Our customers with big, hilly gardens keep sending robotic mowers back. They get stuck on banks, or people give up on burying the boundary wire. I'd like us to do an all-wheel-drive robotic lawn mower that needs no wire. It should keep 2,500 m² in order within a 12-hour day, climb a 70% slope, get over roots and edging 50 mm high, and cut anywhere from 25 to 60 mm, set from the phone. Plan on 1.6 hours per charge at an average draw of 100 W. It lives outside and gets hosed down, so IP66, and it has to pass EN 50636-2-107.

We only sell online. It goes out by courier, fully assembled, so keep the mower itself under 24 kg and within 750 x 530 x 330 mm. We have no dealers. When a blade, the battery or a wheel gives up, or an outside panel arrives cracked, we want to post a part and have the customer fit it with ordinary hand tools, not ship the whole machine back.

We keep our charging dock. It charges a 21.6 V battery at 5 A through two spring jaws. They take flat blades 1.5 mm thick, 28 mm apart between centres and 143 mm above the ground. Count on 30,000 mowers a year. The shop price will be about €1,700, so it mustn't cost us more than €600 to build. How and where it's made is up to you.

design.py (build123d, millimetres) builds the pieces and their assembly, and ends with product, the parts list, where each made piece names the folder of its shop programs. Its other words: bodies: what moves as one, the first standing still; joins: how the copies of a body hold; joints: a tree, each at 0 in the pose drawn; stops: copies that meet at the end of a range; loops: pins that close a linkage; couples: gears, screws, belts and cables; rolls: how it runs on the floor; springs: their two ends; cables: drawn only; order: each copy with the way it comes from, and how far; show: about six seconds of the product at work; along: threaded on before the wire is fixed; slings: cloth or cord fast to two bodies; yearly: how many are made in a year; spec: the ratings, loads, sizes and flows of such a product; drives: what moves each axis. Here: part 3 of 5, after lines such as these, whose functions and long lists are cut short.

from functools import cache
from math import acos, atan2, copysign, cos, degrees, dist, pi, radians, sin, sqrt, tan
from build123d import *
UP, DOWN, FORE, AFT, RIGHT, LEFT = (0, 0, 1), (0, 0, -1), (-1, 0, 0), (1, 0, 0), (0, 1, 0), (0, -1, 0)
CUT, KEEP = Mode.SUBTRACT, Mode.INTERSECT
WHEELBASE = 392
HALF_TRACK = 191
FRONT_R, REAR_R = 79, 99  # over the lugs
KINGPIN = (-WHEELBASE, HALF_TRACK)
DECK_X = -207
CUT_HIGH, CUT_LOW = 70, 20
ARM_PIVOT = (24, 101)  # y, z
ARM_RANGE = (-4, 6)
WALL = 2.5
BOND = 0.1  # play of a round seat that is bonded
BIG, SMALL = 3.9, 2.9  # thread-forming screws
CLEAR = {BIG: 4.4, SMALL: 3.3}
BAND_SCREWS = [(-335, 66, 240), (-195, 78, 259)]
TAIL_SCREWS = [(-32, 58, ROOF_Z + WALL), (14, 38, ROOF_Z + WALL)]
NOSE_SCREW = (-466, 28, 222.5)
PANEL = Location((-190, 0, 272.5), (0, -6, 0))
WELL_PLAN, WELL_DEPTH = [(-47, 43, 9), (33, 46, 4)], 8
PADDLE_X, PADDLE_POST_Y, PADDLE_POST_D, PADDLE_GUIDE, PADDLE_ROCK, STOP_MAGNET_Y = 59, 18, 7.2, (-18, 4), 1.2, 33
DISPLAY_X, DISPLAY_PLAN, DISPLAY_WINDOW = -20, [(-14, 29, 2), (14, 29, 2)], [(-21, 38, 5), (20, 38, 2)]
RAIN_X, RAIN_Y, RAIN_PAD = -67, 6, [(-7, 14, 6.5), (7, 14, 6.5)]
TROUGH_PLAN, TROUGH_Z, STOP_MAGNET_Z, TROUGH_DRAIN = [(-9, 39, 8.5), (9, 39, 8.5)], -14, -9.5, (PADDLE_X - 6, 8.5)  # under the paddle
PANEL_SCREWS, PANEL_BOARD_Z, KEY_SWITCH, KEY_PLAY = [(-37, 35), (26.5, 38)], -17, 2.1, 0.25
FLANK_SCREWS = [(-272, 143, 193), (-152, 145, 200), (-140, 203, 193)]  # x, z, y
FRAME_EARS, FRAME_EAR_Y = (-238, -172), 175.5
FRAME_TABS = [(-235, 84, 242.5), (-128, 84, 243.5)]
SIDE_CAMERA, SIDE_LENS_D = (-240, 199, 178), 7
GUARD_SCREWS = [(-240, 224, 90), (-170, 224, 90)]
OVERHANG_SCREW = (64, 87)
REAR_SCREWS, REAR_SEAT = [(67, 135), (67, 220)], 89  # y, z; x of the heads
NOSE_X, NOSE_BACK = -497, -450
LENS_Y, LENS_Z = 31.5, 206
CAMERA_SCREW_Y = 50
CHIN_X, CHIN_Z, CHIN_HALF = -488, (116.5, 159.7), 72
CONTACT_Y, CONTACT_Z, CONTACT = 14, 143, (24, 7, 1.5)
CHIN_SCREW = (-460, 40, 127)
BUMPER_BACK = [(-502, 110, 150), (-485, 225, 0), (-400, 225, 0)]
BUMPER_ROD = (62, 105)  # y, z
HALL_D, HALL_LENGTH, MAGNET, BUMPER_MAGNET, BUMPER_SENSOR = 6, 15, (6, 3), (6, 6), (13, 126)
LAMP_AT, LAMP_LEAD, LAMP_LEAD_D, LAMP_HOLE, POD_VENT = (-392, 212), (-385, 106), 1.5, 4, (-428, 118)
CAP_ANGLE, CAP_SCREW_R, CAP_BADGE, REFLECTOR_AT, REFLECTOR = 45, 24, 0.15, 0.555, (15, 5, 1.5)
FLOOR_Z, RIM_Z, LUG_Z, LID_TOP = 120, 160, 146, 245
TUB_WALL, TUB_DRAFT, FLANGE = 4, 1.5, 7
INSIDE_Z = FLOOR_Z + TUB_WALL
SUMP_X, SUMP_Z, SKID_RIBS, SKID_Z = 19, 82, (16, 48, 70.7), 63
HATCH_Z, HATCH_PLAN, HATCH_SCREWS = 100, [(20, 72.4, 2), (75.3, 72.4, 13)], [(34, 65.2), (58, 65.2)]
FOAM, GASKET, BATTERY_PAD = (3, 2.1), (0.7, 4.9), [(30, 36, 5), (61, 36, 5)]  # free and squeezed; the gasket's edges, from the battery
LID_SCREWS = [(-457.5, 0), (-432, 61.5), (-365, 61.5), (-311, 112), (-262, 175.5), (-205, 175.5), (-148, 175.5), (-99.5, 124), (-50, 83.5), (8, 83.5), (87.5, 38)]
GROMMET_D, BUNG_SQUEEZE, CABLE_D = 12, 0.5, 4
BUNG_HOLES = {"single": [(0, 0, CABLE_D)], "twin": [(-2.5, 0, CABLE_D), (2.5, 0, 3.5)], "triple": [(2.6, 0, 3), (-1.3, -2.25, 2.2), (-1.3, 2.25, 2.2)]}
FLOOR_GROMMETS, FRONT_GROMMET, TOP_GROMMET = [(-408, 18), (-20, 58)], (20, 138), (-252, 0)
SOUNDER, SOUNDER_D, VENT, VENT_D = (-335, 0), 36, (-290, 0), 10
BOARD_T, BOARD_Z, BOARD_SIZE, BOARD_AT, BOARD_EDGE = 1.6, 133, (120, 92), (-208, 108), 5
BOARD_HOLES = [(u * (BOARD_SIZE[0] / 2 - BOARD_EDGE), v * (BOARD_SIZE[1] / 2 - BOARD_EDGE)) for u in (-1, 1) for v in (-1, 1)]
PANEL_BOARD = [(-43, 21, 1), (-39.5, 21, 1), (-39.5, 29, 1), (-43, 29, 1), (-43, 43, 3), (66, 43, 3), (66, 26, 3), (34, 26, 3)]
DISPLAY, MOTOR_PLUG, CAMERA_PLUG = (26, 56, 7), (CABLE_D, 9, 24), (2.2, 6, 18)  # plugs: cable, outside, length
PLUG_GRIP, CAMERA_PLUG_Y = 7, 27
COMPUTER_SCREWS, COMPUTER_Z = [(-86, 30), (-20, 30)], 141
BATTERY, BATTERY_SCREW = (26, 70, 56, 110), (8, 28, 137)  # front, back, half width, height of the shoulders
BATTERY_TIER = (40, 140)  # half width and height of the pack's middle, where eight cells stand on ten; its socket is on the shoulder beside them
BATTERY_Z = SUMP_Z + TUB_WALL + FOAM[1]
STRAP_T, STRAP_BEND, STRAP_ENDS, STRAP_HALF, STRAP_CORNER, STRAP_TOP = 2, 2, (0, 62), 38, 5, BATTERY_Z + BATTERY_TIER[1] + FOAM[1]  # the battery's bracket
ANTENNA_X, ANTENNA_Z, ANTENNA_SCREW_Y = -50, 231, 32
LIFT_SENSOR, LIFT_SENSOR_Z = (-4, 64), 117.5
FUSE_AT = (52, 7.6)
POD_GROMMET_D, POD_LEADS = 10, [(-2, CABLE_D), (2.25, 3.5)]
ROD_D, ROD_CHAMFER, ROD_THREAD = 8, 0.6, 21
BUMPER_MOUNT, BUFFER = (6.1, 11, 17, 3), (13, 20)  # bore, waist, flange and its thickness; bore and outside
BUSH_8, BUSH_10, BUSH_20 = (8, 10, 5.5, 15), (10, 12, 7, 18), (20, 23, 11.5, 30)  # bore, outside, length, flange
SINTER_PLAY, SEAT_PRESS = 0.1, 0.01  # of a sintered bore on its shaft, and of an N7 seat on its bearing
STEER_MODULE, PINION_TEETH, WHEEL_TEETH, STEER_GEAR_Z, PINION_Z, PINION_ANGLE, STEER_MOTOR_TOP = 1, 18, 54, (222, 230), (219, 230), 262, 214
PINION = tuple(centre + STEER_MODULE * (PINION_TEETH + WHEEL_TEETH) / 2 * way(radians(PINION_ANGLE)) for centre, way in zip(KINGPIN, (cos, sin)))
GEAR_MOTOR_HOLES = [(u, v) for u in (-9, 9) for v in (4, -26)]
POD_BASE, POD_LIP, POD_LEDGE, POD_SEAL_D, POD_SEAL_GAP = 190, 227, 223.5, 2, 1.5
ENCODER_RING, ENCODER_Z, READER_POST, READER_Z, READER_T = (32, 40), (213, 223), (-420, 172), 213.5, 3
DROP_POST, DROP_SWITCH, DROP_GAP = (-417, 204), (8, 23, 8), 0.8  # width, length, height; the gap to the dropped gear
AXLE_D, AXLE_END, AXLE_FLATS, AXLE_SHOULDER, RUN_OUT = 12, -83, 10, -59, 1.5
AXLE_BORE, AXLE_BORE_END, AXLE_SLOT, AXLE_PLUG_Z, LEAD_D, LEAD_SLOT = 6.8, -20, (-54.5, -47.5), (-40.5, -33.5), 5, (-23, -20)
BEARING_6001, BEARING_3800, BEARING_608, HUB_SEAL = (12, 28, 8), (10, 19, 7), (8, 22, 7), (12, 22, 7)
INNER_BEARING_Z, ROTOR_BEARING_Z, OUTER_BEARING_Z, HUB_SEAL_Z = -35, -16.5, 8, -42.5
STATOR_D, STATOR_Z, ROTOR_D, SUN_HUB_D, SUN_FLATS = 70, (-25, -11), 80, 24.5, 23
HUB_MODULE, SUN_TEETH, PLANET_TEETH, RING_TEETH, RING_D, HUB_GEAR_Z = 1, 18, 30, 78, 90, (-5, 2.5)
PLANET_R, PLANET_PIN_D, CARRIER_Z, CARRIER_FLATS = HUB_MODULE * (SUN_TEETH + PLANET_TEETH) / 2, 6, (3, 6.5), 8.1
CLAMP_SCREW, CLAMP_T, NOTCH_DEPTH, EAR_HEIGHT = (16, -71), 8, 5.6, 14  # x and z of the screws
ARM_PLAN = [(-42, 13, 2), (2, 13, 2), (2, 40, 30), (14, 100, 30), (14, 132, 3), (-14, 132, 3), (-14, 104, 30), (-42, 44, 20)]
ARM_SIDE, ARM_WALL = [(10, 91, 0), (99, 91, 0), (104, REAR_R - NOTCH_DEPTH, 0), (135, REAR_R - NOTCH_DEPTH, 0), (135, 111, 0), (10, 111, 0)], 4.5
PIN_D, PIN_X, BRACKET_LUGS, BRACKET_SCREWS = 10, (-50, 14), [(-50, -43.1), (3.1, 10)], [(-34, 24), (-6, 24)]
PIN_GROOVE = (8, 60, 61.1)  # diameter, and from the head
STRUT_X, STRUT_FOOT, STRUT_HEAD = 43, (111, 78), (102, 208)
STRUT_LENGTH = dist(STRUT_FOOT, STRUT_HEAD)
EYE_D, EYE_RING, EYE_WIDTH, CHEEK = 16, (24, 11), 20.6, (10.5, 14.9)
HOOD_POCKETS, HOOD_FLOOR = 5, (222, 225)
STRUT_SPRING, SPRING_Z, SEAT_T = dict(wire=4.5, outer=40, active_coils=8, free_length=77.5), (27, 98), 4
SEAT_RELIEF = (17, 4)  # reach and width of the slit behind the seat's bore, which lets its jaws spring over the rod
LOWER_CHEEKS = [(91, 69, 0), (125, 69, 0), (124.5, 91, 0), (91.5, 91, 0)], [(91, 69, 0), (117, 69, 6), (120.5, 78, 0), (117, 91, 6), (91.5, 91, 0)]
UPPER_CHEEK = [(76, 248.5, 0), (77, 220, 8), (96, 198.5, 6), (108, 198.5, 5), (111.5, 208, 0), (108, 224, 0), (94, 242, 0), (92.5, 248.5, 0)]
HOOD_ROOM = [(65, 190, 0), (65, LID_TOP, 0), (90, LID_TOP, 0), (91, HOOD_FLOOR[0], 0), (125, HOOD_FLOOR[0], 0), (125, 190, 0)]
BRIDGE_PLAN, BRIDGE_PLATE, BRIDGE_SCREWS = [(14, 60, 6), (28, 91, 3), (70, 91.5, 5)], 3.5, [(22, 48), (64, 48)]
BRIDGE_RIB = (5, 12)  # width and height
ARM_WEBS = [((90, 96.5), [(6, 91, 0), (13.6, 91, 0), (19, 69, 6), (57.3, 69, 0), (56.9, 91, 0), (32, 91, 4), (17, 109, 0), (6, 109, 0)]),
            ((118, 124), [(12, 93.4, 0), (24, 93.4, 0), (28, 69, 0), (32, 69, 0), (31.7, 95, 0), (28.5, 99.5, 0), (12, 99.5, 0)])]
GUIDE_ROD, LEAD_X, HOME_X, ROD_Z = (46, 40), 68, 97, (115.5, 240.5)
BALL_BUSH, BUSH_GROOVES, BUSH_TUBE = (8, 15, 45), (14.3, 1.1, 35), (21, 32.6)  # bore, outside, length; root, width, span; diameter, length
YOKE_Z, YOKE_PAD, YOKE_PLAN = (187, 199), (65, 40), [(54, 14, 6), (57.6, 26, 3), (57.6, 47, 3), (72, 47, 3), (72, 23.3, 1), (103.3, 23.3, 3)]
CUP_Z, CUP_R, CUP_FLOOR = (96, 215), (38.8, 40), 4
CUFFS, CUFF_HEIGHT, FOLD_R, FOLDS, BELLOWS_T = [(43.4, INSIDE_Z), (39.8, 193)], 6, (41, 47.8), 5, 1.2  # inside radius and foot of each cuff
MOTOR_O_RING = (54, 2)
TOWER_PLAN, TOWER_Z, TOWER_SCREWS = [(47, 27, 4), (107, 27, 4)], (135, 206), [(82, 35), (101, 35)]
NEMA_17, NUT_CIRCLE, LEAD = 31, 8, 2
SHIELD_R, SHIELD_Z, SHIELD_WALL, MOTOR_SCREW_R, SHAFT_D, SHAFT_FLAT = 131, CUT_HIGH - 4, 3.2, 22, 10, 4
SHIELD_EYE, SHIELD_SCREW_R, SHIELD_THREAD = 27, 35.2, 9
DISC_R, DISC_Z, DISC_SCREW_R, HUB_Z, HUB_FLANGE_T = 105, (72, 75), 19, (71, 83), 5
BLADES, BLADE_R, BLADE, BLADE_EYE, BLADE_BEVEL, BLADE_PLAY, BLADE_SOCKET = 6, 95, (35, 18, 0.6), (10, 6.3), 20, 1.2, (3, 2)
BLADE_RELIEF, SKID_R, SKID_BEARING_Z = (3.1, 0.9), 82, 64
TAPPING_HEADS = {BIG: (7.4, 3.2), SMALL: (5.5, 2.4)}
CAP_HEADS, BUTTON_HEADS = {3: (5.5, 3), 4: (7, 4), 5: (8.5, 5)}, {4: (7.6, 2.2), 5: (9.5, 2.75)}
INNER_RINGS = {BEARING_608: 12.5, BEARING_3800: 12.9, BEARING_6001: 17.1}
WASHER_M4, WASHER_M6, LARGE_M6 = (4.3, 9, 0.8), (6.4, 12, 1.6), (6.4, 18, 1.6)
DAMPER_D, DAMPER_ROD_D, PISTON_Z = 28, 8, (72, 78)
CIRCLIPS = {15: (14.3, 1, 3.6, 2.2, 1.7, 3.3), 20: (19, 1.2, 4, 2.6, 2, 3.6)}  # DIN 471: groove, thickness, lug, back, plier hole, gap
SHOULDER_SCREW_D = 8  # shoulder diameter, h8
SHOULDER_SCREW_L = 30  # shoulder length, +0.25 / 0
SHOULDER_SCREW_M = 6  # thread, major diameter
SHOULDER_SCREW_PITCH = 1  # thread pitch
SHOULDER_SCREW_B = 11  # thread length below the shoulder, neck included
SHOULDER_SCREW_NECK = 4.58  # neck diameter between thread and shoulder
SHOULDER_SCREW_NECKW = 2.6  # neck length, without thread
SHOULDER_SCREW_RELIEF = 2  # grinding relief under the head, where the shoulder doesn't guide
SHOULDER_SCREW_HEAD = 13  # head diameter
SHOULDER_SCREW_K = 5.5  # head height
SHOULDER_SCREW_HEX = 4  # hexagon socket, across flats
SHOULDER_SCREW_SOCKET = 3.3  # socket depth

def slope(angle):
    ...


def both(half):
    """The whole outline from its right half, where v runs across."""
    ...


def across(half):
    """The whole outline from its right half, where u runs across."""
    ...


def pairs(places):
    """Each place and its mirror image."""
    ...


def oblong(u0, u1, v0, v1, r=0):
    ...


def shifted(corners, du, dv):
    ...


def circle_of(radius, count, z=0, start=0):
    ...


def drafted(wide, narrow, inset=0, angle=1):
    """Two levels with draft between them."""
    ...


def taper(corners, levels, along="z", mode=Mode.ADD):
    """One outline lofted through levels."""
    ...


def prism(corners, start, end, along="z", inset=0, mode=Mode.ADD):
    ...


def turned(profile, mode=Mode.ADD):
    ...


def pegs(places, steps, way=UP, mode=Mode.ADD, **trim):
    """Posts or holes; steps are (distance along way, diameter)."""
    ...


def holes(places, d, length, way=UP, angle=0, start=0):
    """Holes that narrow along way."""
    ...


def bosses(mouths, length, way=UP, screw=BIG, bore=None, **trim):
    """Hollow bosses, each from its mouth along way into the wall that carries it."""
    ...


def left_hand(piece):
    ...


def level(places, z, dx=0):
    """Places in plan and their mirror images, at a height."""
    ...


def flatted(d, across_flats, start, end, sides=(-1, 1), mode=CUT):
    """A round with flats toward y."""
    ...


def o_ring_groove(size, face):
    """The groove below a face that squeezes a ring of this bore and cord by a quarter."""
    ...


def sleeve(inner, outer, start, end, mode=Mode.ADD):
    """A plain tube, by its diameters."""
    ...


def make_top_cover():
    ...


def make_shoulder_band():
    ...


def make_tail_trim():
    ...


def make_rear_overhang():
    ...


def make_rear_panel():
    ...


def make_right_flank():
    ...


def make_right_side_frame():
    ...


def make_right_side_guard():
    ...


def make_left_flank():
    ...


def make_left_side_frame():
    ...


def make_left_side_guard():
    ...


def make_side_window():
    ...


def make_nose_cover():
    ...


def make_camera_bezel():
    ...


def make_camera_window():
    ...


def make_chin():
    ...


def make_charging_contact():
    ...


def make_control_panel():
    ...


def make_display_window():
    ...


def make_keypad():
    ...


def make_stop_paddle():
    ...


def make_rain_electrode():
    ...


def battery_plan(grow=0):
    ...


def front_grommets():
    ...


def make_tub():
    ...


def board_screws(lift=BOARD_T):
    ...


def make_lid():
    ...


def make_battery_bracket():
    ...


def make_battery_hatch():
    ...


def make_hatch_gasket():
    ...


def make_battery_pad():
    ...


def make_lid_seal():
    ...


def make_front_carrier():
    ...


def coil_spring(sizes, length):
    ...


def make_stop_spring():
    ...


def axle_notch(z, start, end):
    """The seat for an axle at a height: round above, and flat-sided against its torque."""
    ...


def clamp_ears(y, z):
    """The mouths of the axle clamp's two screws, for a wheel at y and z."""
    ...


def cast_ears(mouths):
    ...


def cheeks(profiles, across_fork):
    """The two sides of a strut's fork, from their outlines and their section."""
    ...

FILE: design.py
@cache
def arm_casting():
    low, top, z = ARM_SIDE[0][1], ARM_SIDE[-1][1], STRUT_FOOT[1]
    rib = HALF_TRACK + AXLE_END
    with BuildPart() as room:
        taper(ARM_PLAN, drafted(low - 1, top - ARM_WALL, ARM_WALL - 0.3, 2))
        taper(oblong(-20, 20, rib, rib + ARM_WALL), drafted(top, low - 2, 0, 2), mode=CUT)
    with BuildPart() as arm:
        taper(ARM_PLAN, drafted(low - 1, top))
        prism(ARM_SIDE, -50, 30, "x", mode=KEEP)
        cheeks(LOWER_CHEEKS, [(CHEEK[0], z - 10), (CHEEK[1], z - 10), (CHEEK[1] - 0.4, low + 1), (CHEEK[0] + 0.4, low + 1)])
        for sides, shape in ARM_WEBS:
            with BuildPart(mode=Mode.PRIVATE) as web:
                taper(oblong(0, 60, *sides), drafted(z - 10, top, 0, 0.6))
                prism(shape, 80, 130, "y", mode=KEEP)
            add(web.part)
        cast_ears(clamp_ears(HALF_TRACK, REAR_R))
        add(room.part, mode=CUT)
        axle_notch(REAR_R, rib - 2, HALF_TRACK + AXLE_SHOULDER + 1)
        holes([(*LIFT_SENSOR, top)], MAGNET[0] + 0.4, MAGNET[1], DOWN, 3)
        taper(shifted(oblong(-5, 5, -9, 20, 4.5), *FLOOR_GROMMETS[1]), drafted(top + 1, top - 6, 0, 3), mode=CUT)
    return arm.part


def left_arm_casting():
    return left_hand(arm_casting())


@cache
def make_right_arm():
    with BuildPart() as arm:
        add(arm_casting())
        holes([(-50, *ARM_PIVOT)], BUSH_10[1], 60, AFT)
        holes([(STRUT_X - CHEEK[1] - 1, *STRUT_FOOT)], SHOULDER_SCREW_D, 2 * CHEEK[1] + 2, AFT)
        holes(clamp_ears(HALF_TRACK, REAR_R), 5, EAR_HEIGHT)
    return arm.part


def make_left_arm():
    return left_hand(make_right_arm())


@cache
def bracket_casting():
    y, z = ARM_PIVOT
    with BuildPart() as bracket:
        taper(oblong(BRACKET_LUGS[0][0] - 1, BRACKET_LUGS[1][1] + 1, -y - 14, y + 14, 3), drafted(FLOOR_Z, FLOOR_Z - 4, 0, 2))
        for front, back in BRACKET_LUGS:
            with BuildPart(mode=Mode.PRIVATE) as lug:
                taper(oblong(front, back, -50, 50), drafted(FLOOR_Z - 3, z - 11))
                prism(across([(6, z + 6, 5), (y - 9, z - 10, 5), (y + 10, z - 10, 8), (y + 12, FLOOR_Z, 0)]), front - 1, back + 1, "x", mode=KEEP)
            add(lug.part)
        holes(level(BRACKET_SCREWS, FLOOR_Z), CLEAR[BIG] + 0.4, 4, DOWN, 3)
    return bracket.part


@cache
def make_axle_bracket():
    with BuildPart() as bracket:
        add(bracket_casting())
        holes(pairs([(PIN_X[0] - 2, *ARM_PIVOT)]), PIN_D, 70, AFT)
    return bracket.part


def arm_pin_profile(grooved=True):
    r, length, (d, start, end) = PIN_D / 2 - 0.025, PIN_X[1] - PIN_X[0], PIN_GROOVE
    groove = [(r, start), (d / 2, start), (d / 2, end), (r, end)] * grooved
    return [(0, -2.5), (6.2, -2.5), (7, -1.7), (7, 0), (r, 0), *groove, (r, length - 0.8), (r - 0.8, length), (0, length)]


def make_arm_pin():
    with BuildPart() as pin:
        turned(arm_pin_profile())
    return pin.part


@cache
def bridge_casting():
    top, (inner, outer), low = LID_TOP + BRIDGE_PLATE, CHEEK, STRUT_HEAD[1] - 11
    pitch = (2 * inner + 1.3) / HOOD_POCKETS
    with BuildPart() as room:
        taper(oblong(STRUT_X - inner - 0.4, STRUT_X + inner + 0.4, 60, 130), drafted(low, top, 0, 1))
        prism(HOOD_ROOM, STRUT_X - 20, STRUT_X + 20, "x", mode=KEEP)
    with BuildPart() as hood:
        taper(oblong(STRUT_X - outer - 0.6, STRUT_X + outer + 0.6, 60, 130), drafted(top, low, 0, 1))
        prism(UPPER_CHEEK, STRUT_X - 20, STRUT_X + 20, "x", mode=KEEP)
        add(room.part, mode=CUT)
        for k in range(HOOD_POCKETS):
            x = STRUT_X + pitch * (k - HOOD_POCKETS // 2)
            taper(oblong(x - pitch / 2 + 0.65, x + pitch / 2 - 0.65, 94.5, 115), drafted(UPPER_CHEEK[-2][1], HOOD_FLOOR[1], 0, 1.5), mode=CUT)
    with BuildPart() as bridge:
        taper(both(BRIDGE_PLAN), drafted(top, LID_TOP, 0, 2))
        for x in inner + 2.2, -inner - 2.2:
            with BuildPart(mode=Mode.PRIVATE) as rib:
                taper(oblong(STRUT_X + x - BRIDGE_RIB[0] / 2, STRUT_X + x + BRIDGE_RIB[0] / 2, -95, 95), drafted(top - 1, top + BRIDGE_RIB[1] + 1, 0, 2))
                prism(across([(91, top - 1, 0), (70, top + BRIDGE_RIB[1], 10)]), STRUT_X - 20, STRUT_X + 20, "x", mode=KEEP)
            add(rib.part)
        add([hood.part, left_hand(hood.part)])
        holes(level(BRIDGE_SCREWS, top), CLEAR[BIG] + 0.4, 5, DOWN, 3)
        holes(level([OVERHANG_SCREW], top), CLEAR[SMALL] + 0.3, 5, DOWN, 3)
    return bridge.part


@cache
def make_strut_bridge():
    with BuildPart() as bridge:
        add(bridge_casting())
        holes(pairs([(STRUT_X - CHEEK[1] - 1, *STRUT_HEAD)]), SHOULDER_SCREW_D, 2 * CHEEK[1] + 2, AFT)
    return bridge.part


def strut_length(angle):
    """From eye to eye, with the arm swung up by an angle."""
    foot = Vector(*ARM_PIVOT) + (Vector(*STRUT_FOOT) - Vector(*ARM_PIVOT)).rotate(Axis.Z, angle)
    return (Vector(*STRUT_HEAD) - foot).length


def make_strut_spring():
    return coil_spring(STRUT_SPRING, SPRING_Z[1] - SPRING_Z[0])


@cache
def make_spring_seat():
    top, r, (reach, width) = SPRING_Z[0], STRUT_SPRING["outer"] / 2 + 1, SEAT_RELIEF
    with BuildPart() as seat:
        turned([(4.1, top), (r, top), (r - 0.3, top - 2.5), (r - 6, top - SEAT_T), (4.2, top - SEAT_T)])
        taper([(0, 3.7, 0), (5, 3.7, 0), (r + 1, 6, 0), (r + 1, -6, 0), (5, -3.7, 0), (0, -3.7, 0)], drafted(top - SEAT_T - 1, top + 1), mode=CUT)
        taper(oblong(-reach, 0, -width / 2, width / 2, width / 2 - 0.15), drafted(top - SEAT_T - 1, top + 1), mode=CUT)
    return seat.part


# ======== Cutting deck


def make_guide_rod():
    r, (low, top) = ROD_D / 2, ROD_Z
    with BuildPart() as rod:
        turned([(0, low), (r - ROD_CHAMFER, low), (r, low + ROD_CHAMFER), (r, top - ROD_CHAMFER), (r - ROD_CHAMFER, top), (0, top)])
    return rod.part


def shield_screws(z):
    return circle_of(SHIELD_SCREW_R, 4, z, 22.5)


@cache
def cup_casting():
    (low, top), (narrow, wide), (d, length), (x, y) = CUP_Z, CUP_R, BUSH_TUBE, GUIDE_ROD
    with BuildPart() as web:
        taper(oblong(wide - 2, dist(GUIDE_ROD, (0, 0)) - 8.5, -2.5, 2.5), drafted(top, YOKE_Z[1]))
    with BuildPart() as cup:
        turned([(11.1, low), (narrow, low), (wide, top), (wide - 2.7, top), (narrow - 2.8, low + CUP_FLOOR), (11.25, low + CUP_FLOOR)])
        prism([(-45, YOKE_Z[1], 0), (0, YOKE_Z[1], 10), (20, top + 1, 0), (-45, top + 1, 0)], -45, 45, "y", mode=CUT)
        add([Rot(0, 0, degrees(atan2(side * y, x))) * web.part for side in (-1, 1)])
        for side in (-1, 1):  # the ears that rest on the yoke
            taper(oblong(x + 8.5, YOKE_PAD[0] + 4, side * y - 2.2, side * y + 2.2), drafted(top, YOKE_Z[1]))
        pegs(level([GUIDE_ROD], top), [(0, d + 0.6), (length, d - 0.4)], DOWN)
        holes(level([GUIDE_ROD], top), BALL_BUSH[1] - 0.6, length, DOWN, 1)
        pegs(shield_screws(low), [(1, 6.7), (SHIELD_THREAD + 5, 6.2)])
        holes(circle_of(MOTOR_SCREW_R, 4, low, 45), 4.8, CUP_FLOOR, UP, 3)
        o_ring_groove(MOTOR_O_RING, low + CUP_FLOOR)
    return cup.part


@cache
def make_motor_cup():
    with BuildPart() as cup:
        add(cup_casting())
        pegs(shield_screws(CUP_Z[0]), [(0, 3), (SHIELD_THREAD, 3), (SHIELD_THREAD, 2.5), (SHIELD_THREAD + 1.5, 2.5)], mode=CUT)
        holes(level([GUIDE_ROD], CUP_Z[1]), BALL_BUSH[1], BUSH_TUBE[1], DOWN)
    return cup.part


@cache
def make_lift_yoke():
    low, top = YOKE_Z
    with BuildPart() as yoke:
        taper(both(YOKE_PLAN), drafted(top - 2, low))
        taper(both(YOKE_PLAN), drafted(top, low + 3, 2.2, 2), mode=CUT)
        pegs([(LEAD_X, 0, low + 1)], [(0, 15.4), (top - low - 1, 15)])
        pegs(level([(LEAD_X, NUT_CIRCLE)], low + 1), [(0, 6.6), (top - low - 1, 6.3)])
        pegs(level([(LEAD_X - 4, 19)], low + 1), [(0, 4.4), (TOWER_Z[1] - 4 - low, 4)])
        pegs([(HOME_X, 0, low + 1)], [(0, 9.8), (top - low - 1, 9.4)])
        holes([(HOME_X, 0, top)], MAGNET[0] + BOND, MAGNET[1], DOWN)
        holes([(HOME_X, 0, low)], 6, top - low - 5, UP, 1)
        pegs(level([YOKE_PAD], low + 1), [(0, 6), (top - low - 1, 5.6)])
        holes([(LEAD_X, 0, low)], 10.6, top - low, UP, 0.6)
        holes(level([(LEAD_X, NUT_CIRCLE)], low), 3.5, top - low, UP, 0.6)
    return yoke.part


def stepper_screws(z):
    return level([(LEAD_X + side * NEMA_17 / 2, NEMA_17 / 2) for side in (-1, 1)], z)


@cache
def make_lift_tower():
    low, top = TOWER_Z
    with BuildPart() as tower:
        taper(both(TOWER_PLAN), drafted(low, top, -1))
        taper(both([(74, 41, 2), (107.6, 41, 5)]), drafted(low, low + 3, 0, 2))
        taper(both(TOWER_PLAN), drafted(low, top - 3, 2), mode=CUT)
        prism([(40, low - 1, 0), (76, low - 1, 0), (73.5, top - 3, 3), (40, top - 3, 0)], -45, 45, "y", mode=CUT)
        bosses([(HOME_X, 0, top + 6)], 7, DOWN, bore=HALL_D + BOND)
        holes([(HOME_X, 0, top)], HALL_D + BOND, 3, DOWN)
        holes([(LEAD_X, 0, top)], 22.2, 3, DOWN)  # NEMA 17 face
        holes(stepper_screws(top), 3.4, 3, DOWN)
        holes(level(TOWER_SCREWS, low), CLEAR[BIG], 3)
    return tower.part


@cache
def make_blade_shield():
    top, r = CUP_Z[0], SHIELD_R
    with BuildPart() as rib:
        taper(oblong(30, r - 3.4, -1, 1), drafted(top - 2.6, top - 9))
    with BuildPart() as shield:
        turned([(SHIELD_EYE, top), (r - 5, top), (r - 1.5, top - 4), (r, SHIELD_Z), (r - SHIELD_WALL, SHIELD_Z), (r - SHIELD_WALL - 1.4, top - 5.4), (r - 6.5, top - SHIELD_WALL), (SHIELD_EYE + 0.1, top - SHIELD_WALL)])
        with PolarLocations(0, 8):
            add(rib.part)
        holes(shield_screws(top), 3.5, SHIELD_WALL, DOWN, 1)
    return shield.part


@cache
def disc_hub_blank():
    with BuildPart() as hub:
        pegs([(0, 0, 0)], [(HUB_Z[0], 13.2), (DISC_Z[1], 13.2)])
        pegs([(0, 0, 0)], [(DISC_Z[1], 48), (DISC_Z[1] + HUB_FLANGE_T, 48), (DISC_Z[1] + HUB_FLANGE_T, 18), (HUB_Z[1], 18)])
        flatted(SHAFT_D + 0.04, 2 * SHAFT_FLAT + 0.04, *HUB_Z, (1,))
    return hub.part


@cache
def make_disc_hub():
    with BuildPart() as hub:
        add(disc_hub_blank())
        holes(circle_of(DISC_SCREW_R, 3, DISC_Z[1]), 4, HUB_FLANGE_T)
    return hub.part


@cache
def make_cutting_disc():
    (low, top), r, seats = DISC_Z, DISC_R, circle_of(BLADE_R, BLADES, CUT_HIGH + BLADE_PLAY)
    with BuildPart() as rib:
        taper(oblong(26, BLADE_R - 3.5, -1.1, 1.1), drafted(top - 1, top + 4))
    with BuildPart() as disc:
        turned([(6.7, low), (r, low), (r - 0.3, top + 5), (r - 2.5, top + 5), (r - 2.8, top), (6.7, top)])
        with PolarLocations(0, BLADES):
            add(rib.part)
        pegs(seats, [(0, 9.6), (1, 10.4), (top + 5 - seats[0][2], 10)])
        holes(seats, 5, 9)
        holes(circle_of(DISC_SCREW_R, 3, low), 4.4, top - low)
    return disc.part


@cache
def blade_blank():
    length, width, thickness = BLADE
    with BuildPart() as blade:
        prism(oblong(-BLADE_EYE[0], length - BLADE_EYE[0], -width / 2, width / 2), 0, thickness)
        holes([(0, 0, 0)], BLADE_EYE[1], thickness)
    return blade.part


@cache
def make_blade():
    _, width, thickness = BLADE
    with BuildPart() as blade:
        add(blade_blank())
        prism(across([(width / 2, 0, 0), (width / 2 - thickness / slope(BLADE_BEVEL), thickness, 0)]), -20, 40, "x", mode=KEEP)
    return blade.part


def blade_screw_profile(blank_r=None):
    """As rolled, with a relief under the shoulder; or as headed, if the blank's radius is given."""
    d, width = BLADE_RELIEF
    shank = [(blank_r, BLADE_PLAY)] if blank_r else [(d / 2, BLADE_PLAY), (d / 2, BLADE_PLAY + width), (2, BLADE_PLAY + width)]
    return [(0, -2.4), (4, -2.4), (5.5, -1.2), (5.5, 0), (3, 0), (3, BLADE_PLAY), *shank, (shank[-1][0], BLADE_PLAY + 5.6), (0, BLADE_PLAY + 5.6)]


def make_blade_screw():
    with BuildPart() as screw:
        turned(blade_screw_profile())
        with BuildSketch(Plane.XY.offset(-2.4)):
            RegularPolygon(BLADE_SOCKET[0] / 2, 6, major_radius=False)
        extrude(amount=BLADE_SOCKET[1], mode=CUT)
    return screw.part


@cache
def make_skid_disc():
    seat, r, top = SKID_BEARING_Z, BEARING_608[1] / 2, SKID_BEARING_Z + BEARING_608[2]
    with BuildPart() as skid:
        turned([(8.6, seat - 2), (40, seat - 2), (SKID_R, seat + 1), (SKID_R - 0.3, seat + 3.3), (40, seat + 0.5), (r + 2.8, seat + 0.5), (r + 2.5, top), (r + BOND + 0.07, top), (r + BOND, seat), (8.7, seat)])
    return skid.part


# ======== Circuit boards


def wing_board():
    length, width = BOARD_SIZE
    with BuildPart() as board:
        prism(oblong(-length / 2, length / 2, -width / 2, width / 2, 3), 0, BOARD_T)
        holes([(u, v, 0) for u, v in BOARD_HOLES], 3.2, BOARD_T)
    return board.part


def make_main_board():
    with BuildPart() as board:
        add(wing_board())
        holes([(*FUSE_AT, 0)], 2.4, BOARD_T)  # for the peg of the fuse's holder
    return board.part


def make_drive_board():
    return wing_board()


def make_display_board():
    with BuildPart() as board:
        prism(both(PANEL_BOARD), 0, BOARD_T)
        holes(level(PANEL_SCREWS, 0), 3.2, BOARD_T)
    return board.part


# ======== Standard parts and bought units


def revolved(profile):
    with BuildPart() as part:
        turned(profile)
    return part.part


@cache
def make_tapping_screw(d, length):
    r, height = TAPPING_HEADS[d][0] / 2, TAPPING_HEADS[d][1]
    with BuildPart() as screw:
        turned([(0, -length), (0.1 * d, -length), (d / 2, 0.8 * d - length), (d / 2, 0), (r, 0), (r, 0.58 * height), (0.66 * r, height), (0, height)])
        with BuildSketch(Plane.XY.offset(height)):
            for turn in (0, 90):
                Rectangle(d, 0.22 * d, rotation=turn)
        extrude(amount=-height / 2, mode=CUT)
    return screw.part


def socket_screw(d, length, head, key):
    height = head[-1][1]
    with BuildPart() as screw:
        turned([(0, -length), (0.39 * d, -length), (d / 2, 0.12 * d - length), (d / 2, 0), *head, (0, height)])
        with BuildSketch(Plane.XY.offset(height)):
            RegularPolygon(key / 2, 6, major_radius=False)
        extrude(amount=-height / 2, mode=CUT)
    return screw.part


@cache
def make_cap_screw(d, length):
    r, height = CAP_HEADS[d][0] / 2, CAP_HEADS[d][1]
    return socket_screw(d, length, [(r, 0), (r, 0.9 * height), (0.9 * r, height)], max(d - 1, 2.5))


@cache
def make_button_screw(d, length):
    r, height = BUTTON_HEADS[d][0] / 2, BUTTON_HEADS[d][1]
    return socket_screw(d, length, [(r, 0), (r, 0.15 * height), (0.9 * r, 0.4 * height), (0.68 * r, 0.77 * height), (0.42 * r, height)], 0.6 * d)


@cache
def make_shoulder_screw_screw():
    down = (Align.CENTER, Align.CENTER, Align.MAX)
    with BuildPart() as screw:
        with Locations((0, 0, SHOULDER_SCREW_L + SHOULDER_SCREW_K)):
            Cylinder(SHOULDER_SCREW_HEAD / 2, SHOULDER_SCREW_K, align=down)
        chamfer(screw.edges().group_by(Axis.Z)[-1], 0.04 * SHOULDER_SCREW_HEAD)
        with BuildSketch(Plane.XY.offset(SHOULDER_SCREW_L + SHOULDER_SCREW_K)):
            RegularPolygon(SHOULDER_SCREW_HEX / 2, 6, major_radius=False)
        extrude(amount=-SHOULDER_SCREW_SOCKET, mode=Mode.SUBTRACT)
        with Locations((0, 0, SHOULDER_SCREW_L)):
            Cylinder(0.47 * SHOULDER_SCREW_D, SHOULDER_SCREW_RELIEF, align=down)
        with Locations((0, 0, SHOULDER_SCREW_L - SHOULDER_SCREW_RELIEF)):
            Cylinder(SHOULDER_SCREW_D / 2, SHOULDER_SCREW_L - SHOULDER_SCREW_RELIEF, align=down)  # the ground shoulder
        chamfer(screw.edges().group_by(Axis.Z)[0], 0.03 * SHOULDER_SCREW_D)
        Cylinder(SHOULDER_SCREW_NECK / 2, SHOULDER_SCREW_NECKW, align=down)
        with Locations((0, 0, -SHOULDER_SCREW_NECKW)):
            Cylinder(SHOULDER_SCREW_M / 2, SHOULDER_SCREW_B - SHOULDER_SCREW_NECKW, align=down)  # the thread, at its major diameter
        chamfer(screw.edges().group_by(Axis.Z)[0], 0.6 * SHOULDER_SCREW_PITCH)
    return screw.part


def make_circlip(shaft):
    groove, thickness, lug, back, hole, gap = CIRCLIPS[shaft]
    inner, apart = groove / 2, gap / 2 + hole
    with BuildPart() as ring:
        with BuildSketch() as flat:
            with Locations((0, 0.2 * back)):
                Circle(inner + 0.8 * back)  # off centre: the ring thins towards its lugs
            with Locations((-apart, -0.6 * inner), (apart, -0.6 * inner)):
                Rectangle(2 * hole, inner + lug, align=(Align.CENTER, Align.MAX))
            Circle(inner + lug, mode=KEEP)
            Circle(inner, mode=CUT)
            Rectangle(gap, inner + 2 * lug, align=(Align.CENTER, Align.MAX), mode=CUT)
            fillet(flat.vertices(), 0.15 * back)
            down = sqrt((inner + lug - hole) ** 2 - apart ** 2)
            with Locations((-apart, -down), (apart, -down)):
                Circle(hole / 2, mode=CUT)
        extrude(amount=thickness)
    return ring.part


@cache
def make_lock_nut():
    with BuildPart() as nut:
        with BuildSketch():
            RegularPolygon(5, 6, major_radius=False)
        extrude(amount=7)
        turned([(3, 0), (5, 0), (5.8, 0.6), (5.8, 4.6), (4.7, 5.2), (4, 7), (3, 7)], KEEP)
    return nut.part


@cache
def make_ring(inner, outer, height):
    """A washer, a buffer, a cable's seal or plug, or a bearing's inner ring."""
    with BuildPart() as ring:
        sleeve(inner, outer, 0, height)
    return ring.part


def make_insert():
    return revolved([(2, 0), (2.5, 0), (2.5, -6), (2, -6)])


@cache
def make_clip(groove, outer, thickness, mouth):
    with BuildPart() as clip:
        sleeve(groove, outer, 0, thickness)
        prism(both([(0, mouth / 2, 0), (0.3 * groove, mouth / 2, 0), (outer / 2, mouth / 2 + 0.1 * groove, 0)]), 0, thickness, mode=CUT)
    return clip.part


def make_inner_ring(size):
    return make_ring(size[0], INNER_RINGS[size], size[2])


@cache
def make_outer_ring(size):
    inner, r, width = INNER_RINGS[size] / 2 + 0.1, size[1] / 2, size[2]
    land = (inner + 2 * r) / 3
    return revolved([(inner, 0.3), (land, 0.3), (land, 0), (r, 0), (r, width), (land, width), (land, width - 0.3), (inner, width - 0.3)])


@cache
def make_shaft_seal(size):
    r, room, width = size[0] / 2, (size[1] - size[0]) / 2, size[2]
    case = [(r + a * room, b * width) for a, b in ((0.93, 0), (1, 0.1), (1, 0.9), (0.93, 1), (0.76, 1), (0.72, 0.28))]
    return revolved(case + [(r + a * width, b * width) for a, b in ((0.3, 0.28), (0.38, 0.7), (0.3, 0.95), (0.23, 0.95), (0, 0.72), (0.2, 0.28), (0.22, 0))])


@cache
def make_o_ring(size):
    with BuildPart() as ring:
        Torus(sum(size) / 2, size[1] / 2)
    return ring.part


@cache
def make_bush(size):
    (bore, outer, length, flange), wall = size, (size[1] - size[0]) / 2
    inner = bore + 0.05
    return revolved([(inner / 2, wall), (flange / 2, wall), (flange / 2, 0), (outer / 2, 0), (outer / 2, wall - length), (inner / 2, wall - length)])


@cache
def make_bumper_mount():
    """One of a pair, whose sleeves meet in the wall."""
    bore, waist, flange, thickness = BUMPER_MOUNT
    return revolved([(bore / 2, thickness), (flange / 2, thickness), (flange / 2, 0), (waist / 2, 0), (waist / 2, -WALL / 2), (bore / 2, -WALL / 2)])


@cache
def make_bung(kind):
    r, end = GROMMET_D / 2 + BUNG_SQUEEZE, -TUB_WALL - 2
    with BuildPart() as bung:
        turned([(0, 1.5), (r + 1, 1.5), (r + 1.5, 0), (r, 0), (r, -TUB_WALL), (r + 0.4, -TUB_WALL), (r - 1.1, end), (0, end)])
        for x, y, d in BUNG_HOLES[kind]:
            holes([(x, y, end)], d, 1.5 - end)
    return bung.part


def make_pod_grommet():
    r, end = POD_GROMMET_D / 2 + 0.3, -TUB_WALL - 2
    with BuildPart() as grommet:
        turned([(0, 1.5), (r + 0.5, 1.5), (r + 1, 0), (r, 0), (r, -TUB_WALL), (r + 0.2, -TUB_WALL), (r - 0.6, end), (0, end)])
        for x, d in POD_LEADS:
            holes([(x, 0, end)], d, 1.5 - end)
    return grommet.part


def make_cable_seal(bore, ends, d=CABLE_D):
    """Drawn at its free size, which the bore squeezes by a sixth of its wall."""
    return make_ring(d, bore + round((bore - d) / 5, 1), ends[1] - ends[0])


@cache
def make_ball_bush():
    (bore, d, length), (root, width, span) = BALL_BUSH, BUSH_GROOVES
    with BuildPart() as bush:
        turned([(bore / 2 + 0.02, 0.4), (6.1, 0.4), (6.1, 0), (d / 2 - 0.3, 0), (d / 2, 0.3), (d / 2, length - 0.3), (d / 2 - 0.3, length), (6.1, length), (6.1, length - 0.4), (bore / 2 + 0.02, length - 0.4)])
        for start in ((length - span) / 2, (length + span) / 2 - width):
            sleeve(root, d + 1, start, start + width, CUT)
    return bush.part


@cache
def make_bellows():
    (lower, foot), (upper, head) = CUFFS
    rise = (head - foot - CUFF_HEIGHT) / (2 * FOLDS)
    inside = [(lower, foot), (lower, foot + CUFF_HEIGHT), *((FOLD_R[k % 2], foot + CUFF_HEIGHT + k * rise) for k in range(1, 2 * FOLDS)), (upper, head), (upper, head + CUFF_HEIGHT)]
    return revolved(inside + [(r + BELLOWS_T, z) for r, z in reversed(inside)])


def make_ear_clamp(cuff):
    """Closed round a cuff of the bellows, which it squeezes by a sixth."""
    r = cuff + BELLOWS_T - 0.2
    with BuildPart() as clamp:
        sleeve(2 * r, 2 * r + 1, 0, 5)
        prism(oblong(-r - 3.5, -r - 0.1, -4, 4, 0.8), 0, 5)
        prism(oblong(-r - 3, -r - 0.6, -3.5, 3.5, 0.4), 0, 5, mode=CUT)
    return clamp.part


@cache
def make_round(d, height):
    """A magnet, a Hall switch, the sounder or the vent."""
    return revolved([(0, 0), (d / 2, 0), (d / 2, height), (0, height)])


@cache
def make_stator():
    (low, top), r = STATOR_Z, STATOR_D / 2
    with BuildPart() as stator:
        turned([(AXLE_D / 2, low), (r - 3, low), (r, low + 2), (r, top - 2), (r - 3, top), (14, top), (14, ROTOR_BEARING_Z - 1), (AXLE_D / 2, ROTOR_BEARING_Z - 1)])
        with BuildSketch(Plane.XY.offset(low)):
            with PolarLocations(r, 12, 15):
                Rectangle(26, 1.6)
        extrude(amount=top - low, mode=CUT)
        prism(oblong(0, 24, -LEAD_D / 2, LEAD_D / 2), low, low + LEAD_D, mode=CUT)  # an open channel: the cores lie in it and in the axle's slot while the stator is pressed on
    return stator.part


@cache
def make_rotor():
    r, gap, back = ROTOR_D / 2, STATOR_D / 2 + 0.5, HUB_GEAR_Z[0] - 2
    with BuildPart() as rotor:
        turned([(gap, STATOR_Z[0] + 1), (r, STATOR_Z[0] + 1), (r, back - 1), (r - 1, back), (0, back), (0, back - 6), (13.6, back - 6), (13.6, back - 2), (gap, back - 2)])
        flatted(SUN_HUB_D, SUN_FLATS + SINTER_PLAY, back - 6, back)
    return rotor.part


@cache
def make_steering_motor():
    top = STEER_MOTOR_TOP
    with BuildPart() as motor:
        prism(oblong(-16, 16, -31, 14.5, 3), POD_BASE, top)
        pegs([(0, -31, POD_BASE + 14.5)], [(0, 26), (29, 26), (29, 9), (31, 9)], LEFT)
        holes([(0, 0, top)], 6.1, 12, DOWN)
        holes([(u, v, POD_BASE) for u, v in GEAR_MOTOR_HOLES], 3, 6)
    return motor.part


@cache
def make_steering_shaft():
    (low, top), foot = PINION_Z, STEER_MOTOR_TOP - 11.9
    with BuildPart() as shaft:
        pegs([(0, 0, foot)], [(0, 6), (low - foot, 6)])
        flatted(6, 5, low, top + 1, (1,), Mode.ADD)
    return shaft.part


@cache
def make_encoder_ring():
    with BuildPart() as ring:
        sleeve(*ENCODER_RING, *ENCODER_Z)
    return ring.part


@cache
def make_drop_switch():
    """Its sensing face looks up, at the end away from the screw."""
    width, length, height = DROP_SWITCH
    head = KINGPIN[1] - DROP_POST[1] - width / 2
    with BuildPart() as switch:
        prism(oblong(-width / 2, width / 2, head, head + length, 0.5), 0, height / 2)
        prism(oblong(-width / 2, width / 2, head, head + width, 0.5), 0, height)
        holes([(0, 0, 0)], 3.2, height)
    return switch.part


@cache
def make_encoder_reader():
    """x points at the kingpin."""
    with BuildPart() as reader:
        prism(oblong(-3.5, dist(READER_POST, KINGPIN) - ENCODER_RING[1] / 2 - 0.8, -5, 5, 2), 0, READER_T)
        holes([(0, 0, 0)], 3.2, READER_T)
    return reader.part


@cache
def make_block(length, width, height):
    """The display or a lamp strip."""
    with BuildPart() as block:
        prism(oblong(-length / 2, length / 2, -width / 2, width / 2, 0.5), 0, height)
    return block.part


def damper_eye(z):
    d, width = EYE_RING
    pegs([(0, 0, z)], [(-EYE_WIDTH / 2, EYE_D), (-width / 2, EYE_D), (-width / 2, d - 2), (1 - width / 2, d), (width / 2 - 1, d), (width / 2, d - 2), (width / 2, EYE_D), (EYE_WIDTH / 2, EYE_D)], AFT)
    holes([(-EYE_WIDTH / 2, 0, z)], SHOULDER_SCREW_D + 0.05, EYE_WIDTH, AFT)

@cache
def make_damper_rod():
    seat, r = SPRING_Z[0] - SEAT_T, DAMPER_ROD_D / 2
    with BuildPart() as rod:
        turned([(0, 5), (5, 5), (5, seat - 6), (10, seat - 3), (10, seat), (r, seat), (r, PISTON_Z[0]), (10, PISTON_Z[0]), (10, PISTON_Z[1]), (0, PISTON_Z[1])])
        damper_eye(0)
    return rod.part


@cache
def make_damper_body():
    collar, r, rim_r = SPRING_Z[1], DAMPER_D / 2, STRUT_SPRING["outer"] / 2 + 1
    low, top = (z + STRUT_LENGTH - strut_length(angle) for z, angle in zip(PISTON_Z, ARM_RANGE))
    with BuildPart() as body:
        turned([(DAMPER_ROD_D / 2 + 0.05, 46), (r - 1, 46), (r, 47), (r, collar), (rim_r, collar), (rim_r, collar + 3), (rim_r - 2, collar + 3), (rim_r - 2, collar + 8), (r + 2.5, collar + 8),
                (r - 2, collar + 18), (5, collar + 19), (5, STRUT_LENGTH - 5), (0, STRUT_LENGTH - 5), (0, top), (10.05, top), (10.05, low), (DAMPER_ROD_D / 2 + 0.05, low)])
        damper_eye(STRUT_LENGTH)
    return body.part


@cache
def make_lift_motor():
    """NEMA 17 face."""
    face = TOWER_Z[1]
    with BuildPart() as motor:
        prism(oblong(LEAD_X - 21.15, LEAD_X + 21.15, -21.15, 21.15, 4), face, face + 34)
        pegs([(LEAD_X, 0, face)], [(0, 22), (2, 22)], DOWN)
        holes([(LEAD_X, 0, face - 2)], 8.1, 20)
        holes(stepper_screws(face), 3, 4.5)
    return motor.part


def make_lead_screw():
    return make_round(8, 95)


@cache
def make_lead_nut():
    with BuildPart() as nut:
        turned([(4.05, 3.5), (11, 3.5), (11, 0), (5.1, 0), (5.1, -11.5), (4.05, -11.5)])
        holes(circle_of(NUT_CIRCLE, 4), 3, 3.5)
    return nut.part


@cache
def make_blade_motor():
    face = CUP_Z[0] + CUP_FLOOR
    with BuildPart() as motor:
        turned([(6.05, face - 2.5), (11, face - 2.5), (11, face), (31.5, face), (31.5, face + 58), (28, face + 62), (0, face + 62), (0, face + 40), (6.05, face + 40)])
        holes(circle_of(MOTOR_SCREW_R, 4, face, 45), 4, 11)
    return motor.part


@cache
def make_blade_shaft():
    low, top = HUB_Z
    with BuildPart() as shaft:
        pegs([(0, 0, 0)], [(top, 12), (CUP_Z[0] + CUP_FLOOR + 39.9, 12)])
        flatted(SHAFT_D, 2 * SHAFT_FLAT, low + 0.5, top, (1,), Mode.ADD)
        pegs([(0, 0, 0)], [(SKID_BEARING_Z + 0.5, BEARING_608[0]), (low + 0.5, BEARING_608[0])])
        holes([(0, 0, SKID_BEARING_Z)], 4, 18)
    return shaft.part


@cache
def make_battery():
    (front, back, _, shoulder), (half, top) = BATTERY, BATTERY_TIER
    with BuildPart() as pack:
        for plan, height in ((battery_plan(), shoulder), (oblong(front, back, -half, half, 6), top)):
            taper(plan, [(BATTERY_Z + z, inset) for z, inset in ((0, 2), (2, 0), (height - 2, 0), (height, 2))])
    return pack.part


@cache
def make_computer():
    (front, y), (back, _) = COMPUTER_SCREWS
    with BuildPart() as module:
        prism(oblong(front - 5, back + 5, -y - 5, y + 5, 3), COMPUTER_Z, COMPUTER_Z + BOARD_T)
        prism(oblong(front + 6, back - 6, -y, y, 1), COMPUTER_Z + BOARD_T, COMPUTER_Z + 9)
        for fin in range(-4, 5):
            prism(oblong(front + 6, back - 6, fin * 7 - 0.8, fin * 7 + 0.8), COMPUTER_Z + 9, COMPUTER_Z + 34)
        holes(level(COMPUTER_SCREWS, COMPUTER_Z), 3.2, BOARD_T)
    return module.part


@cache
def make_antenna():
    with BuildPart() as antenna:
        prism(oblong(ANTENNA_X - 30, ANTENNA_X + 30, -ANTENNA_SCREW_Y - 5, ANTENNA_SCREW_Y + 5, 8), ANTENNA_Z - BOARD_T, ANTENNA_Z)
        prism(oblong(ANTENNA_X - 22, ANTENNA_X + 22, -22, 22, 4), ANTENNA_Z, ANTENNA_Z + 8)
        holes(level([(ANTENNA_X, ANTENNA_SCREW_Y)], ANTENNA_Z), 3.2, BOARD_T, DOWN)
    return antenna.part


@cache
def make_stereo_camera():
    face = NOSE_X + 12
    with BuildPart() as camera:
        prism(oblong(-CAMERA_SCREW_Y - 5, CAMERA_SCREW_Y + 5, LENS_Z - 14, LENS_Z + 7, 4), face, face + BOARD_T, "x")
        prism(oblong(-42, 42, LENS_Z - 12, LENS_Z + 6, 2), face + BOARD_T, face + 11, "x")
        pegs(pairs([(face, LENS_Y, LENS_Z)]), [(0, 14), (11, 14), (11.6, 11), (11.6, 8), (12.4, 5)], FORE)
        holes(pairs([(face, CAMERA_SCREW_Y, LENS_Z - 3)]), 3.2, BOARD_T, AFT)
        holes(pairs([(face + 11, FRONT_GROMMET[0] + BUNG_HOLES["triple"][0][0], LENS_Z - 3)]), 6, 4, FORE)  # sockets
    return camera.part


@cache
def make_side_camera():
    with BuildPart() as camera:
        prism(oblong(-22, 22, -9, 9, 3), -BOARD_T, 0)
        prism(oblong(-12, 12, -8, 8, 2), -7, -BOARD_T)
        pegs([(0, 0, 0)], [(0, 12), (5, 12), (5, 8.6), (8.4, 8.6), (8.9, 5)])
        holes(circle_of(18, 2), 3.2, BOARD_T, DOWN)
    return camera.part


# ======== Where the copies stand: left before right, front before rear

CORNERS = [(end, side) for end in ("front", "rear") for side in (-1, 1)]
DECK = Pos(DECK_X, 0, 0)


def standing(points, way=UP, frame=Pos()):
    """Places with z along way."""
    return [frame * Plane(point, z_dir=way).location for point in points]


def driven(points, way, frame=Pos()):
    """Places for screws that point along way."""
    return standing(points, -Vector(way), frame)


def wheel_centre(end, side):
    return (-WHEELBASE, side * HALF_TRACK, FRONT_R) if end == "front" else (0, side * HALF_TRACK, REAR_R)


def hub(end, side, turn):
    """A wheel's frame: z outward, x turned up from the rear."""
    return Plane(wheel_centre(end, side), x_dir=(cos(radians(turn)), 0, sin(radians(turn))), z_dir=(0, side, 0)).location


def strut(side):
    """A strut's frame: z from its foot to its head."""
    return Plane((STRUT_X, side * STRUT_FOOT[0], STRUT_FOOT[1]), x_dir=AFT, z_dir=(0, side * (STRUT_HEAD[0] - STRUT_FOOT[0]), STRUT_HEAD[1] - STRUT_FOOT[1])).location


def handed(point, turn=0):
    """A place on the right and its like on the left, which is turned half round."""
    x, y, z = point
    return [Location((x, side * y, z), (0, 0, side * turn + 90 * (1 - side))) for side in (-1, 1)]


def side_camera(side, depth, facing=None):
    """A frame at the side camera's window, with z outward unless facing says otherwise."""
    x, y, z = SIDE_CAMERA
    return Plane((x, side * (y + depth), z), x_dir=AFT, z_dir=(0, facing or side, 0)).location


def clamp_screws(end, side):
    x, y, z = wheel_centre(end, side)
    return [(x + way * CLAMP_SCREW[0], y + side * CLAMP_SCREW[1], z - AXLE_D / 2 - CLAMP_T) for way in (-1, 1)]


def by_side(points):
    return [(x, side * y, z) for side in (-1, 1) for x, y, z in points]


AXLES, WHEELS, STRUTS = [hub(*c, 90) for c in CORNERS], [hub(*c, CAP_ANGLE) for c in CORNERS], [strut(side) for side in (-1, 1)]
KINGPINS, PINIONS, BLADE_PINS = handed((*KINGPIN, 0)), handed((*PINION, 0)), [DECK * Location(p, (0, 0, 360 * k / BLADES)) for k, p in enumerate(circle_of(BLADE_R, BLADES, CUT_HIGH))]
PLANET_PINS = [axle * Rot(0, 0, turn) * Pos(PLANET_R, 0, 0) for axle in AXLES for turn in (0, 120, 240)]
PLANET_PHASES = [turn * SUN_TEETH / PLANET_TEETH + 180 / PLANET_TEETH for turn in (0, 120, 240)] * len(AXLES)
PINION_PHASE = PINION_ANGLE * (1 + WHEEL_TEETH / PINION_TEETH) - 180 / PINION_TEETH
BUMPER_RODS = standing(pairs([(BUMPER_BACK[0][0] + WALL + BUMPER_MOUNT[3] + LARGE_M6[2], *BUMPER_ROD)]), AFT)
MOUNT_STACK = LARGE_M6[2] + 2 * BUMPER_MOUNT[3] + WALL
STRUT_EYES = by_side([(STRUT_X + CHEEK[1], *STRUT_FOOT), (STRUT_X + CHEEK[1], *STRUT_HEAD)])
BUSHES = standing(level([GUIDE_ROD], CUP_Z[1] - (BALL_BUSH[2] + BUSH_TUBE[1]) / 2), UP, DECK)
TRIPLE_BUNGS = [Pos(*TOP_GROMMET, LID_TOP), *(Plane(at, x_dir=(0, at[1], 0), z_dir=FORE).location for at in front_grommets())]
READER_ANGLE = degrees(atan2(KINGPIN[1] - READER_POST[1], KINGPIN[0] - READER_POST[0]))
RISER_Y, ARM_RUN = HALF_TRACK + AXLE_SLOT[0] + 1, (Vector(0, 104.5, REAR_R), Vector(-17.5, 72.5, REAR_R))  # where the motors' cables run, in the leg and in the arm
MOTOR_PLUGS = [*standing(pairs([(-WHEELBASE, RISER_Y, FRONT_R + 15)])), *(Plane(start + run * 7, z_dir=run).location for side in (-1, 1)
               for start, end in [[Vector(p.X, side * p.Y, p.Z) for p in ARM_RUN]] for run in [(end - start).normalized()])]
CAMERA_LEAD = (TOP_GROMMET[0] + BUNG_HOLES["triple"][2][0], LID_TOP + 8.8)  # x and z, over the lid

if __name__ == "__main__":
    assembly = Compound(children=[
        make_tub(),  # Tub-1
        make_lid(),  # Lid-1
        make_lid_seal(),  # Lid seal-1
        *[place * make_tapping_screw(BIG, 16) for place in driven([(x, y, z + 2.6 * (x == LID_SCREWS[1][0])) for x, y, z in level(LID_SCREWS, RIM_Z + TUB_WALL)], DOWN)],  # Lid screw
        *[Pos(at) * make_bung("twin") for at in level(FLOOR_GROMMETS[:1], INSIDE_Z)],  # Twin bung
        *[Pos(at) * make_bung("single") for at in level(FLOOR_GROMMETS[1:], INSIDE_Z)],  # Single bung
        *[place * make_bung("triple") for place in TRIPLE_BUNGS],  # Triple bung
        Pos(*SOUNDER, INSIDE_Z) * make_round(SOUNDER_D, 5.5),  # Sounder-1
        *[Pos(at) * make_round(VENT_D, 4) for at in [(*VENT, INSIDE_Z), *level([POD_VENT], POD_BASE)]],  # Vent
        Pos(BOARD_AT[0], -BOARD_AT[1], BOARD_Z) * make_main_board(),  # Main board-1
        Pos(*BOARD_AT, BOARD_Z) * make_drive_board(),  # Drive board-1
        *[place * make_tapping_screw(SMALL, 9.5) for place in driven(board_screws() + level(COMPUTER_SCREWS, COMPUTER_Z + BOARD_T), DOWN)],  # Board screw
        make_computer(),  # Computer-1
        make_battery(),  # Battery-1
        make_battery_bracket(),  # Battery bracket-1
        *[place * make_tapping_screw(BIG, 13) for place in driven(level([BATTERY_SCREW[:2]], BATTERY_SCREW[2] + STRAP_T), DOWN)],  # Battery screw
        make_battery_hatch(),  # Battery hatch-1
        Pos(0, 0, HATCH_Z - FOAM[1]) * make_hatch_gasket(),  # Hatch gasket-1
        *[Pos(0, 0, z) * make_battery_pad() for z in (SUMP_Z + TUB_WALL, STRAP_TOP - FOAM[0])],  # Battery pad
        *[place * make_tapping_screw(BIG, 16) for place in driven(level(HATCH_SCREWS, HATCH_Z - FOAM[1] - TUB_WALL), UP)],  # Hatch screw
        make_antenna(),  # Antenna-1
        *[place * make_tapping_screw(SMALL, 9.5) for place in driven(level([(ANTENNA_X, ANTENNA_SCREW_Y)], ANTENNA_Z - BOARD_T), UP)],  # Antenna screw
        *[place * make_round(HALL_D, HALL_LENGTH) for place in standing([*level([LIFT_SENSOR], LIFT_SENSOR_Z), (DECK_X + HOME_X, 0, TOWER_Z[1] - 3)]) + standing(pairs([(CHIN_X + WALL, *BUMPER_SENSOR)]), AFT)],  # Hall switch
        *[place * make_round(*MAGNET) for place in standing([*level([LIFT_SENSOR], ARM_SIDE[-1][1] - 3), (DECK_X + HOME_X, 0, YOKE_Z[1] - 3)])],  # Magnet
        *[place * make_round(*BUMPER_MAGNET) for place in standing(pairs([(BUMPER_BACK[0][0] + WALL, *BUMPER_SENSOR)]), FORE)],  # Bumper magnet
        *[place * make_ring(*MOTOR_PLUG) for place in MOTOR_PLUGS],  # Motor plug
        *[Plane((CAMERA_LEAD[0], side * CAMERA_PLUG_Y, CAMERA_LEAD[1]), z_dir=(0, side, 0)).location * make_ring(*CAMERA_PLUG) for side in (-1, 1)],  # Camera plug
        # Covers
        make_top_cover(),  # Top cover-1
        make_shoulder_band(),  # Shoulder band-1
        make_tail_trim(),  # Tail trim-1
        make_rear_overhang(),  # Rear overhang-1
        *[place * make_tapping_screw(BIG, 13) for place in driven(pairs([(x, y, z - WALL) for x, y, z in BAND_SCREWS]), UP)],  # Band screw
        *[place * make_tapping_screw(BIG, 13) for place in driven(pairs([(x, y, z - 2 * WALL) for x, y, z in TAIL_SCREWS]), UP)],  # Tail screw
        *[place * make_tapping_screw(SMALL, 9.5) for place in driven(pairs([(*NOSE_SCREW[:2], NOSE_SCREW[2] - WALL), (*OVERHANG_SCREW, LID_TOP)]), UP)],  # Top screw
        make_rear_panel(),  # Rear panel-1
        *[place * make_tapping_screw(BIG, 13) for place in driven(pairs([(REAR_SEAT, *at) for at in REAR_SCREWS]), FORE)],  # Rear panel screw
        make_left_flank(),  # Left flank-1
        make_right_flank(),  # Right flank-1
        make_left_side_frame(),  # Left side frame-1
        make_right_side_frame(),  # Right side frame-1
        make_left_side_guard(),  # Left side guard-1
        make_right_side_guard(),  # Right side guard-1
        *[place * make_tapping_screw(SMALL, 9.5) for side in (-1, 1) for place in driven([(x, side * (y - 2), z) for x, z, y in FLANK_SCREWS], (0, side, 0))],  # Flank screw
        *[place * make_tapping_screw(BIG, 13) for side in (-1, 1) for place in driven([(x, side * (y - WALL), z) for x, y, z in GUARD_SCREWS], (0, side, 0))],  # Guard screw
        *[place * make_tapping_screw(BIG, 13) for place in driven(level([(x, FRAME_EAR_Y) for x in FRAME_EARS], LUG_Z - 3), UP) + driven(pairs([(x, y, z + 2.6) for x, y, z in FRAME_TABS]), DOWN)],  # Frame screw
        *[side_camera(side, -9) * make_side_camera() for side in (-1, 1)],  # Side camera
        *[side_camera(side, -9 - BOARD_T) * place * make_tapping_screw(SMALL, 8) for side in (-1, 1) for place in driven(circle_of(18, 2), UP)],  # Side camera screw
        *[side_camera(side, (side > 0) * 1, -1) * make_side_window() for side in (-1, 1)],  # Side window
        make_nose_cover(),  # Nose cover-1
        make_camera_bezel(),  # Camera bezel-1
        Plane.YZ.offset(NOSE_X - 3).location * make_camera_window(),  # Camera window-1
        make_stereo_camera(),  # Stereo camera-1
        *[place * make_tapping_screw(SMALL, 9.5) for place in driven(pairs([(NOSE_X + 12 + BOARD_T, CAMERA_SCREW_Y, LENS_Z - 3)]), FORE)],  # Camera screw
        make_chin(),  # Chin-1
        *[Plane.XZ.offset(-y - CONTACT[2] / 2).location * Pos(CHIN_X, CONTACT_Z) * make_charging_contact() for y in (-CONTACT_Y, CONTACT_Y)],  # Charging contact
        *[place * make_tapping_screw(SMALL, 9.5) for place in driven(pairs([(CHIN_SCREW[0] - WALL, *CHIN_SCREW[1:])]), AFT)],  # Chin screw
        # Control panel
        PANEL * make_control_panel(),  # Control panel-1
        PANEL * Pos(DISPLAY_X, 0, -WELL_DEPTH) * make_display_window(),  # Display window-1
        PANEL * make_keypad(),  # Keypad-1
        PANEL * Pos(0, 0, PANEL_BOARD_Z - BOARD_T) * make_display_board(),  # Display board-1
        PANEL * Pos(DISPLAY_X, 0, PANEL_BOARD_Z) * make_block(*DISPLAY),  # Display-1
        *[place * make_tapping_screw(SMALL, 8) for place in driven(level(PANEL_SCREWS, PANEL_BOARD_Z - BOARD_T), UP, PANEL)],  # Panel screw
        *[place * make_rain_electrode() for place in standing(level([(RAIN_X, RAIN_Y)], 1.5), UP, PANEL)],  # Rain electrode
        PANEL * make_stop_paddle(),  # Stop paddle-1
        PANEL * Pos(PADDLE_X, 0, TROUGH_Z) * make_stop_spring(),  # Stop spring-1
        *[place * make_round(*MAGNET) for place in standing(level([(PADDLE_X, STOP_MAGNET_Y)], STOP_MAGNET_Z), UP, PANEL)],  # Stop magnet
        *[place * make_ring(*WASHER_M4) for place in standing(level([(PADDLE_X, PADDLE_POST_Y)], PADDLE_GUIDE[0]), DOWN, PANEL)],  # Paddle washer
        *[place * make_tapping_screw(SMALL, 9.5) for place in driven(level([(PADDLE_X, PADDLE_POST_Y)], PADDLE_GUIDE[0] - WASHER_M4[2]), UP, PANEL)],  # Paddle screw
        # Front carrier and bumper
        make_front_carrier(),  # Front carrier-1
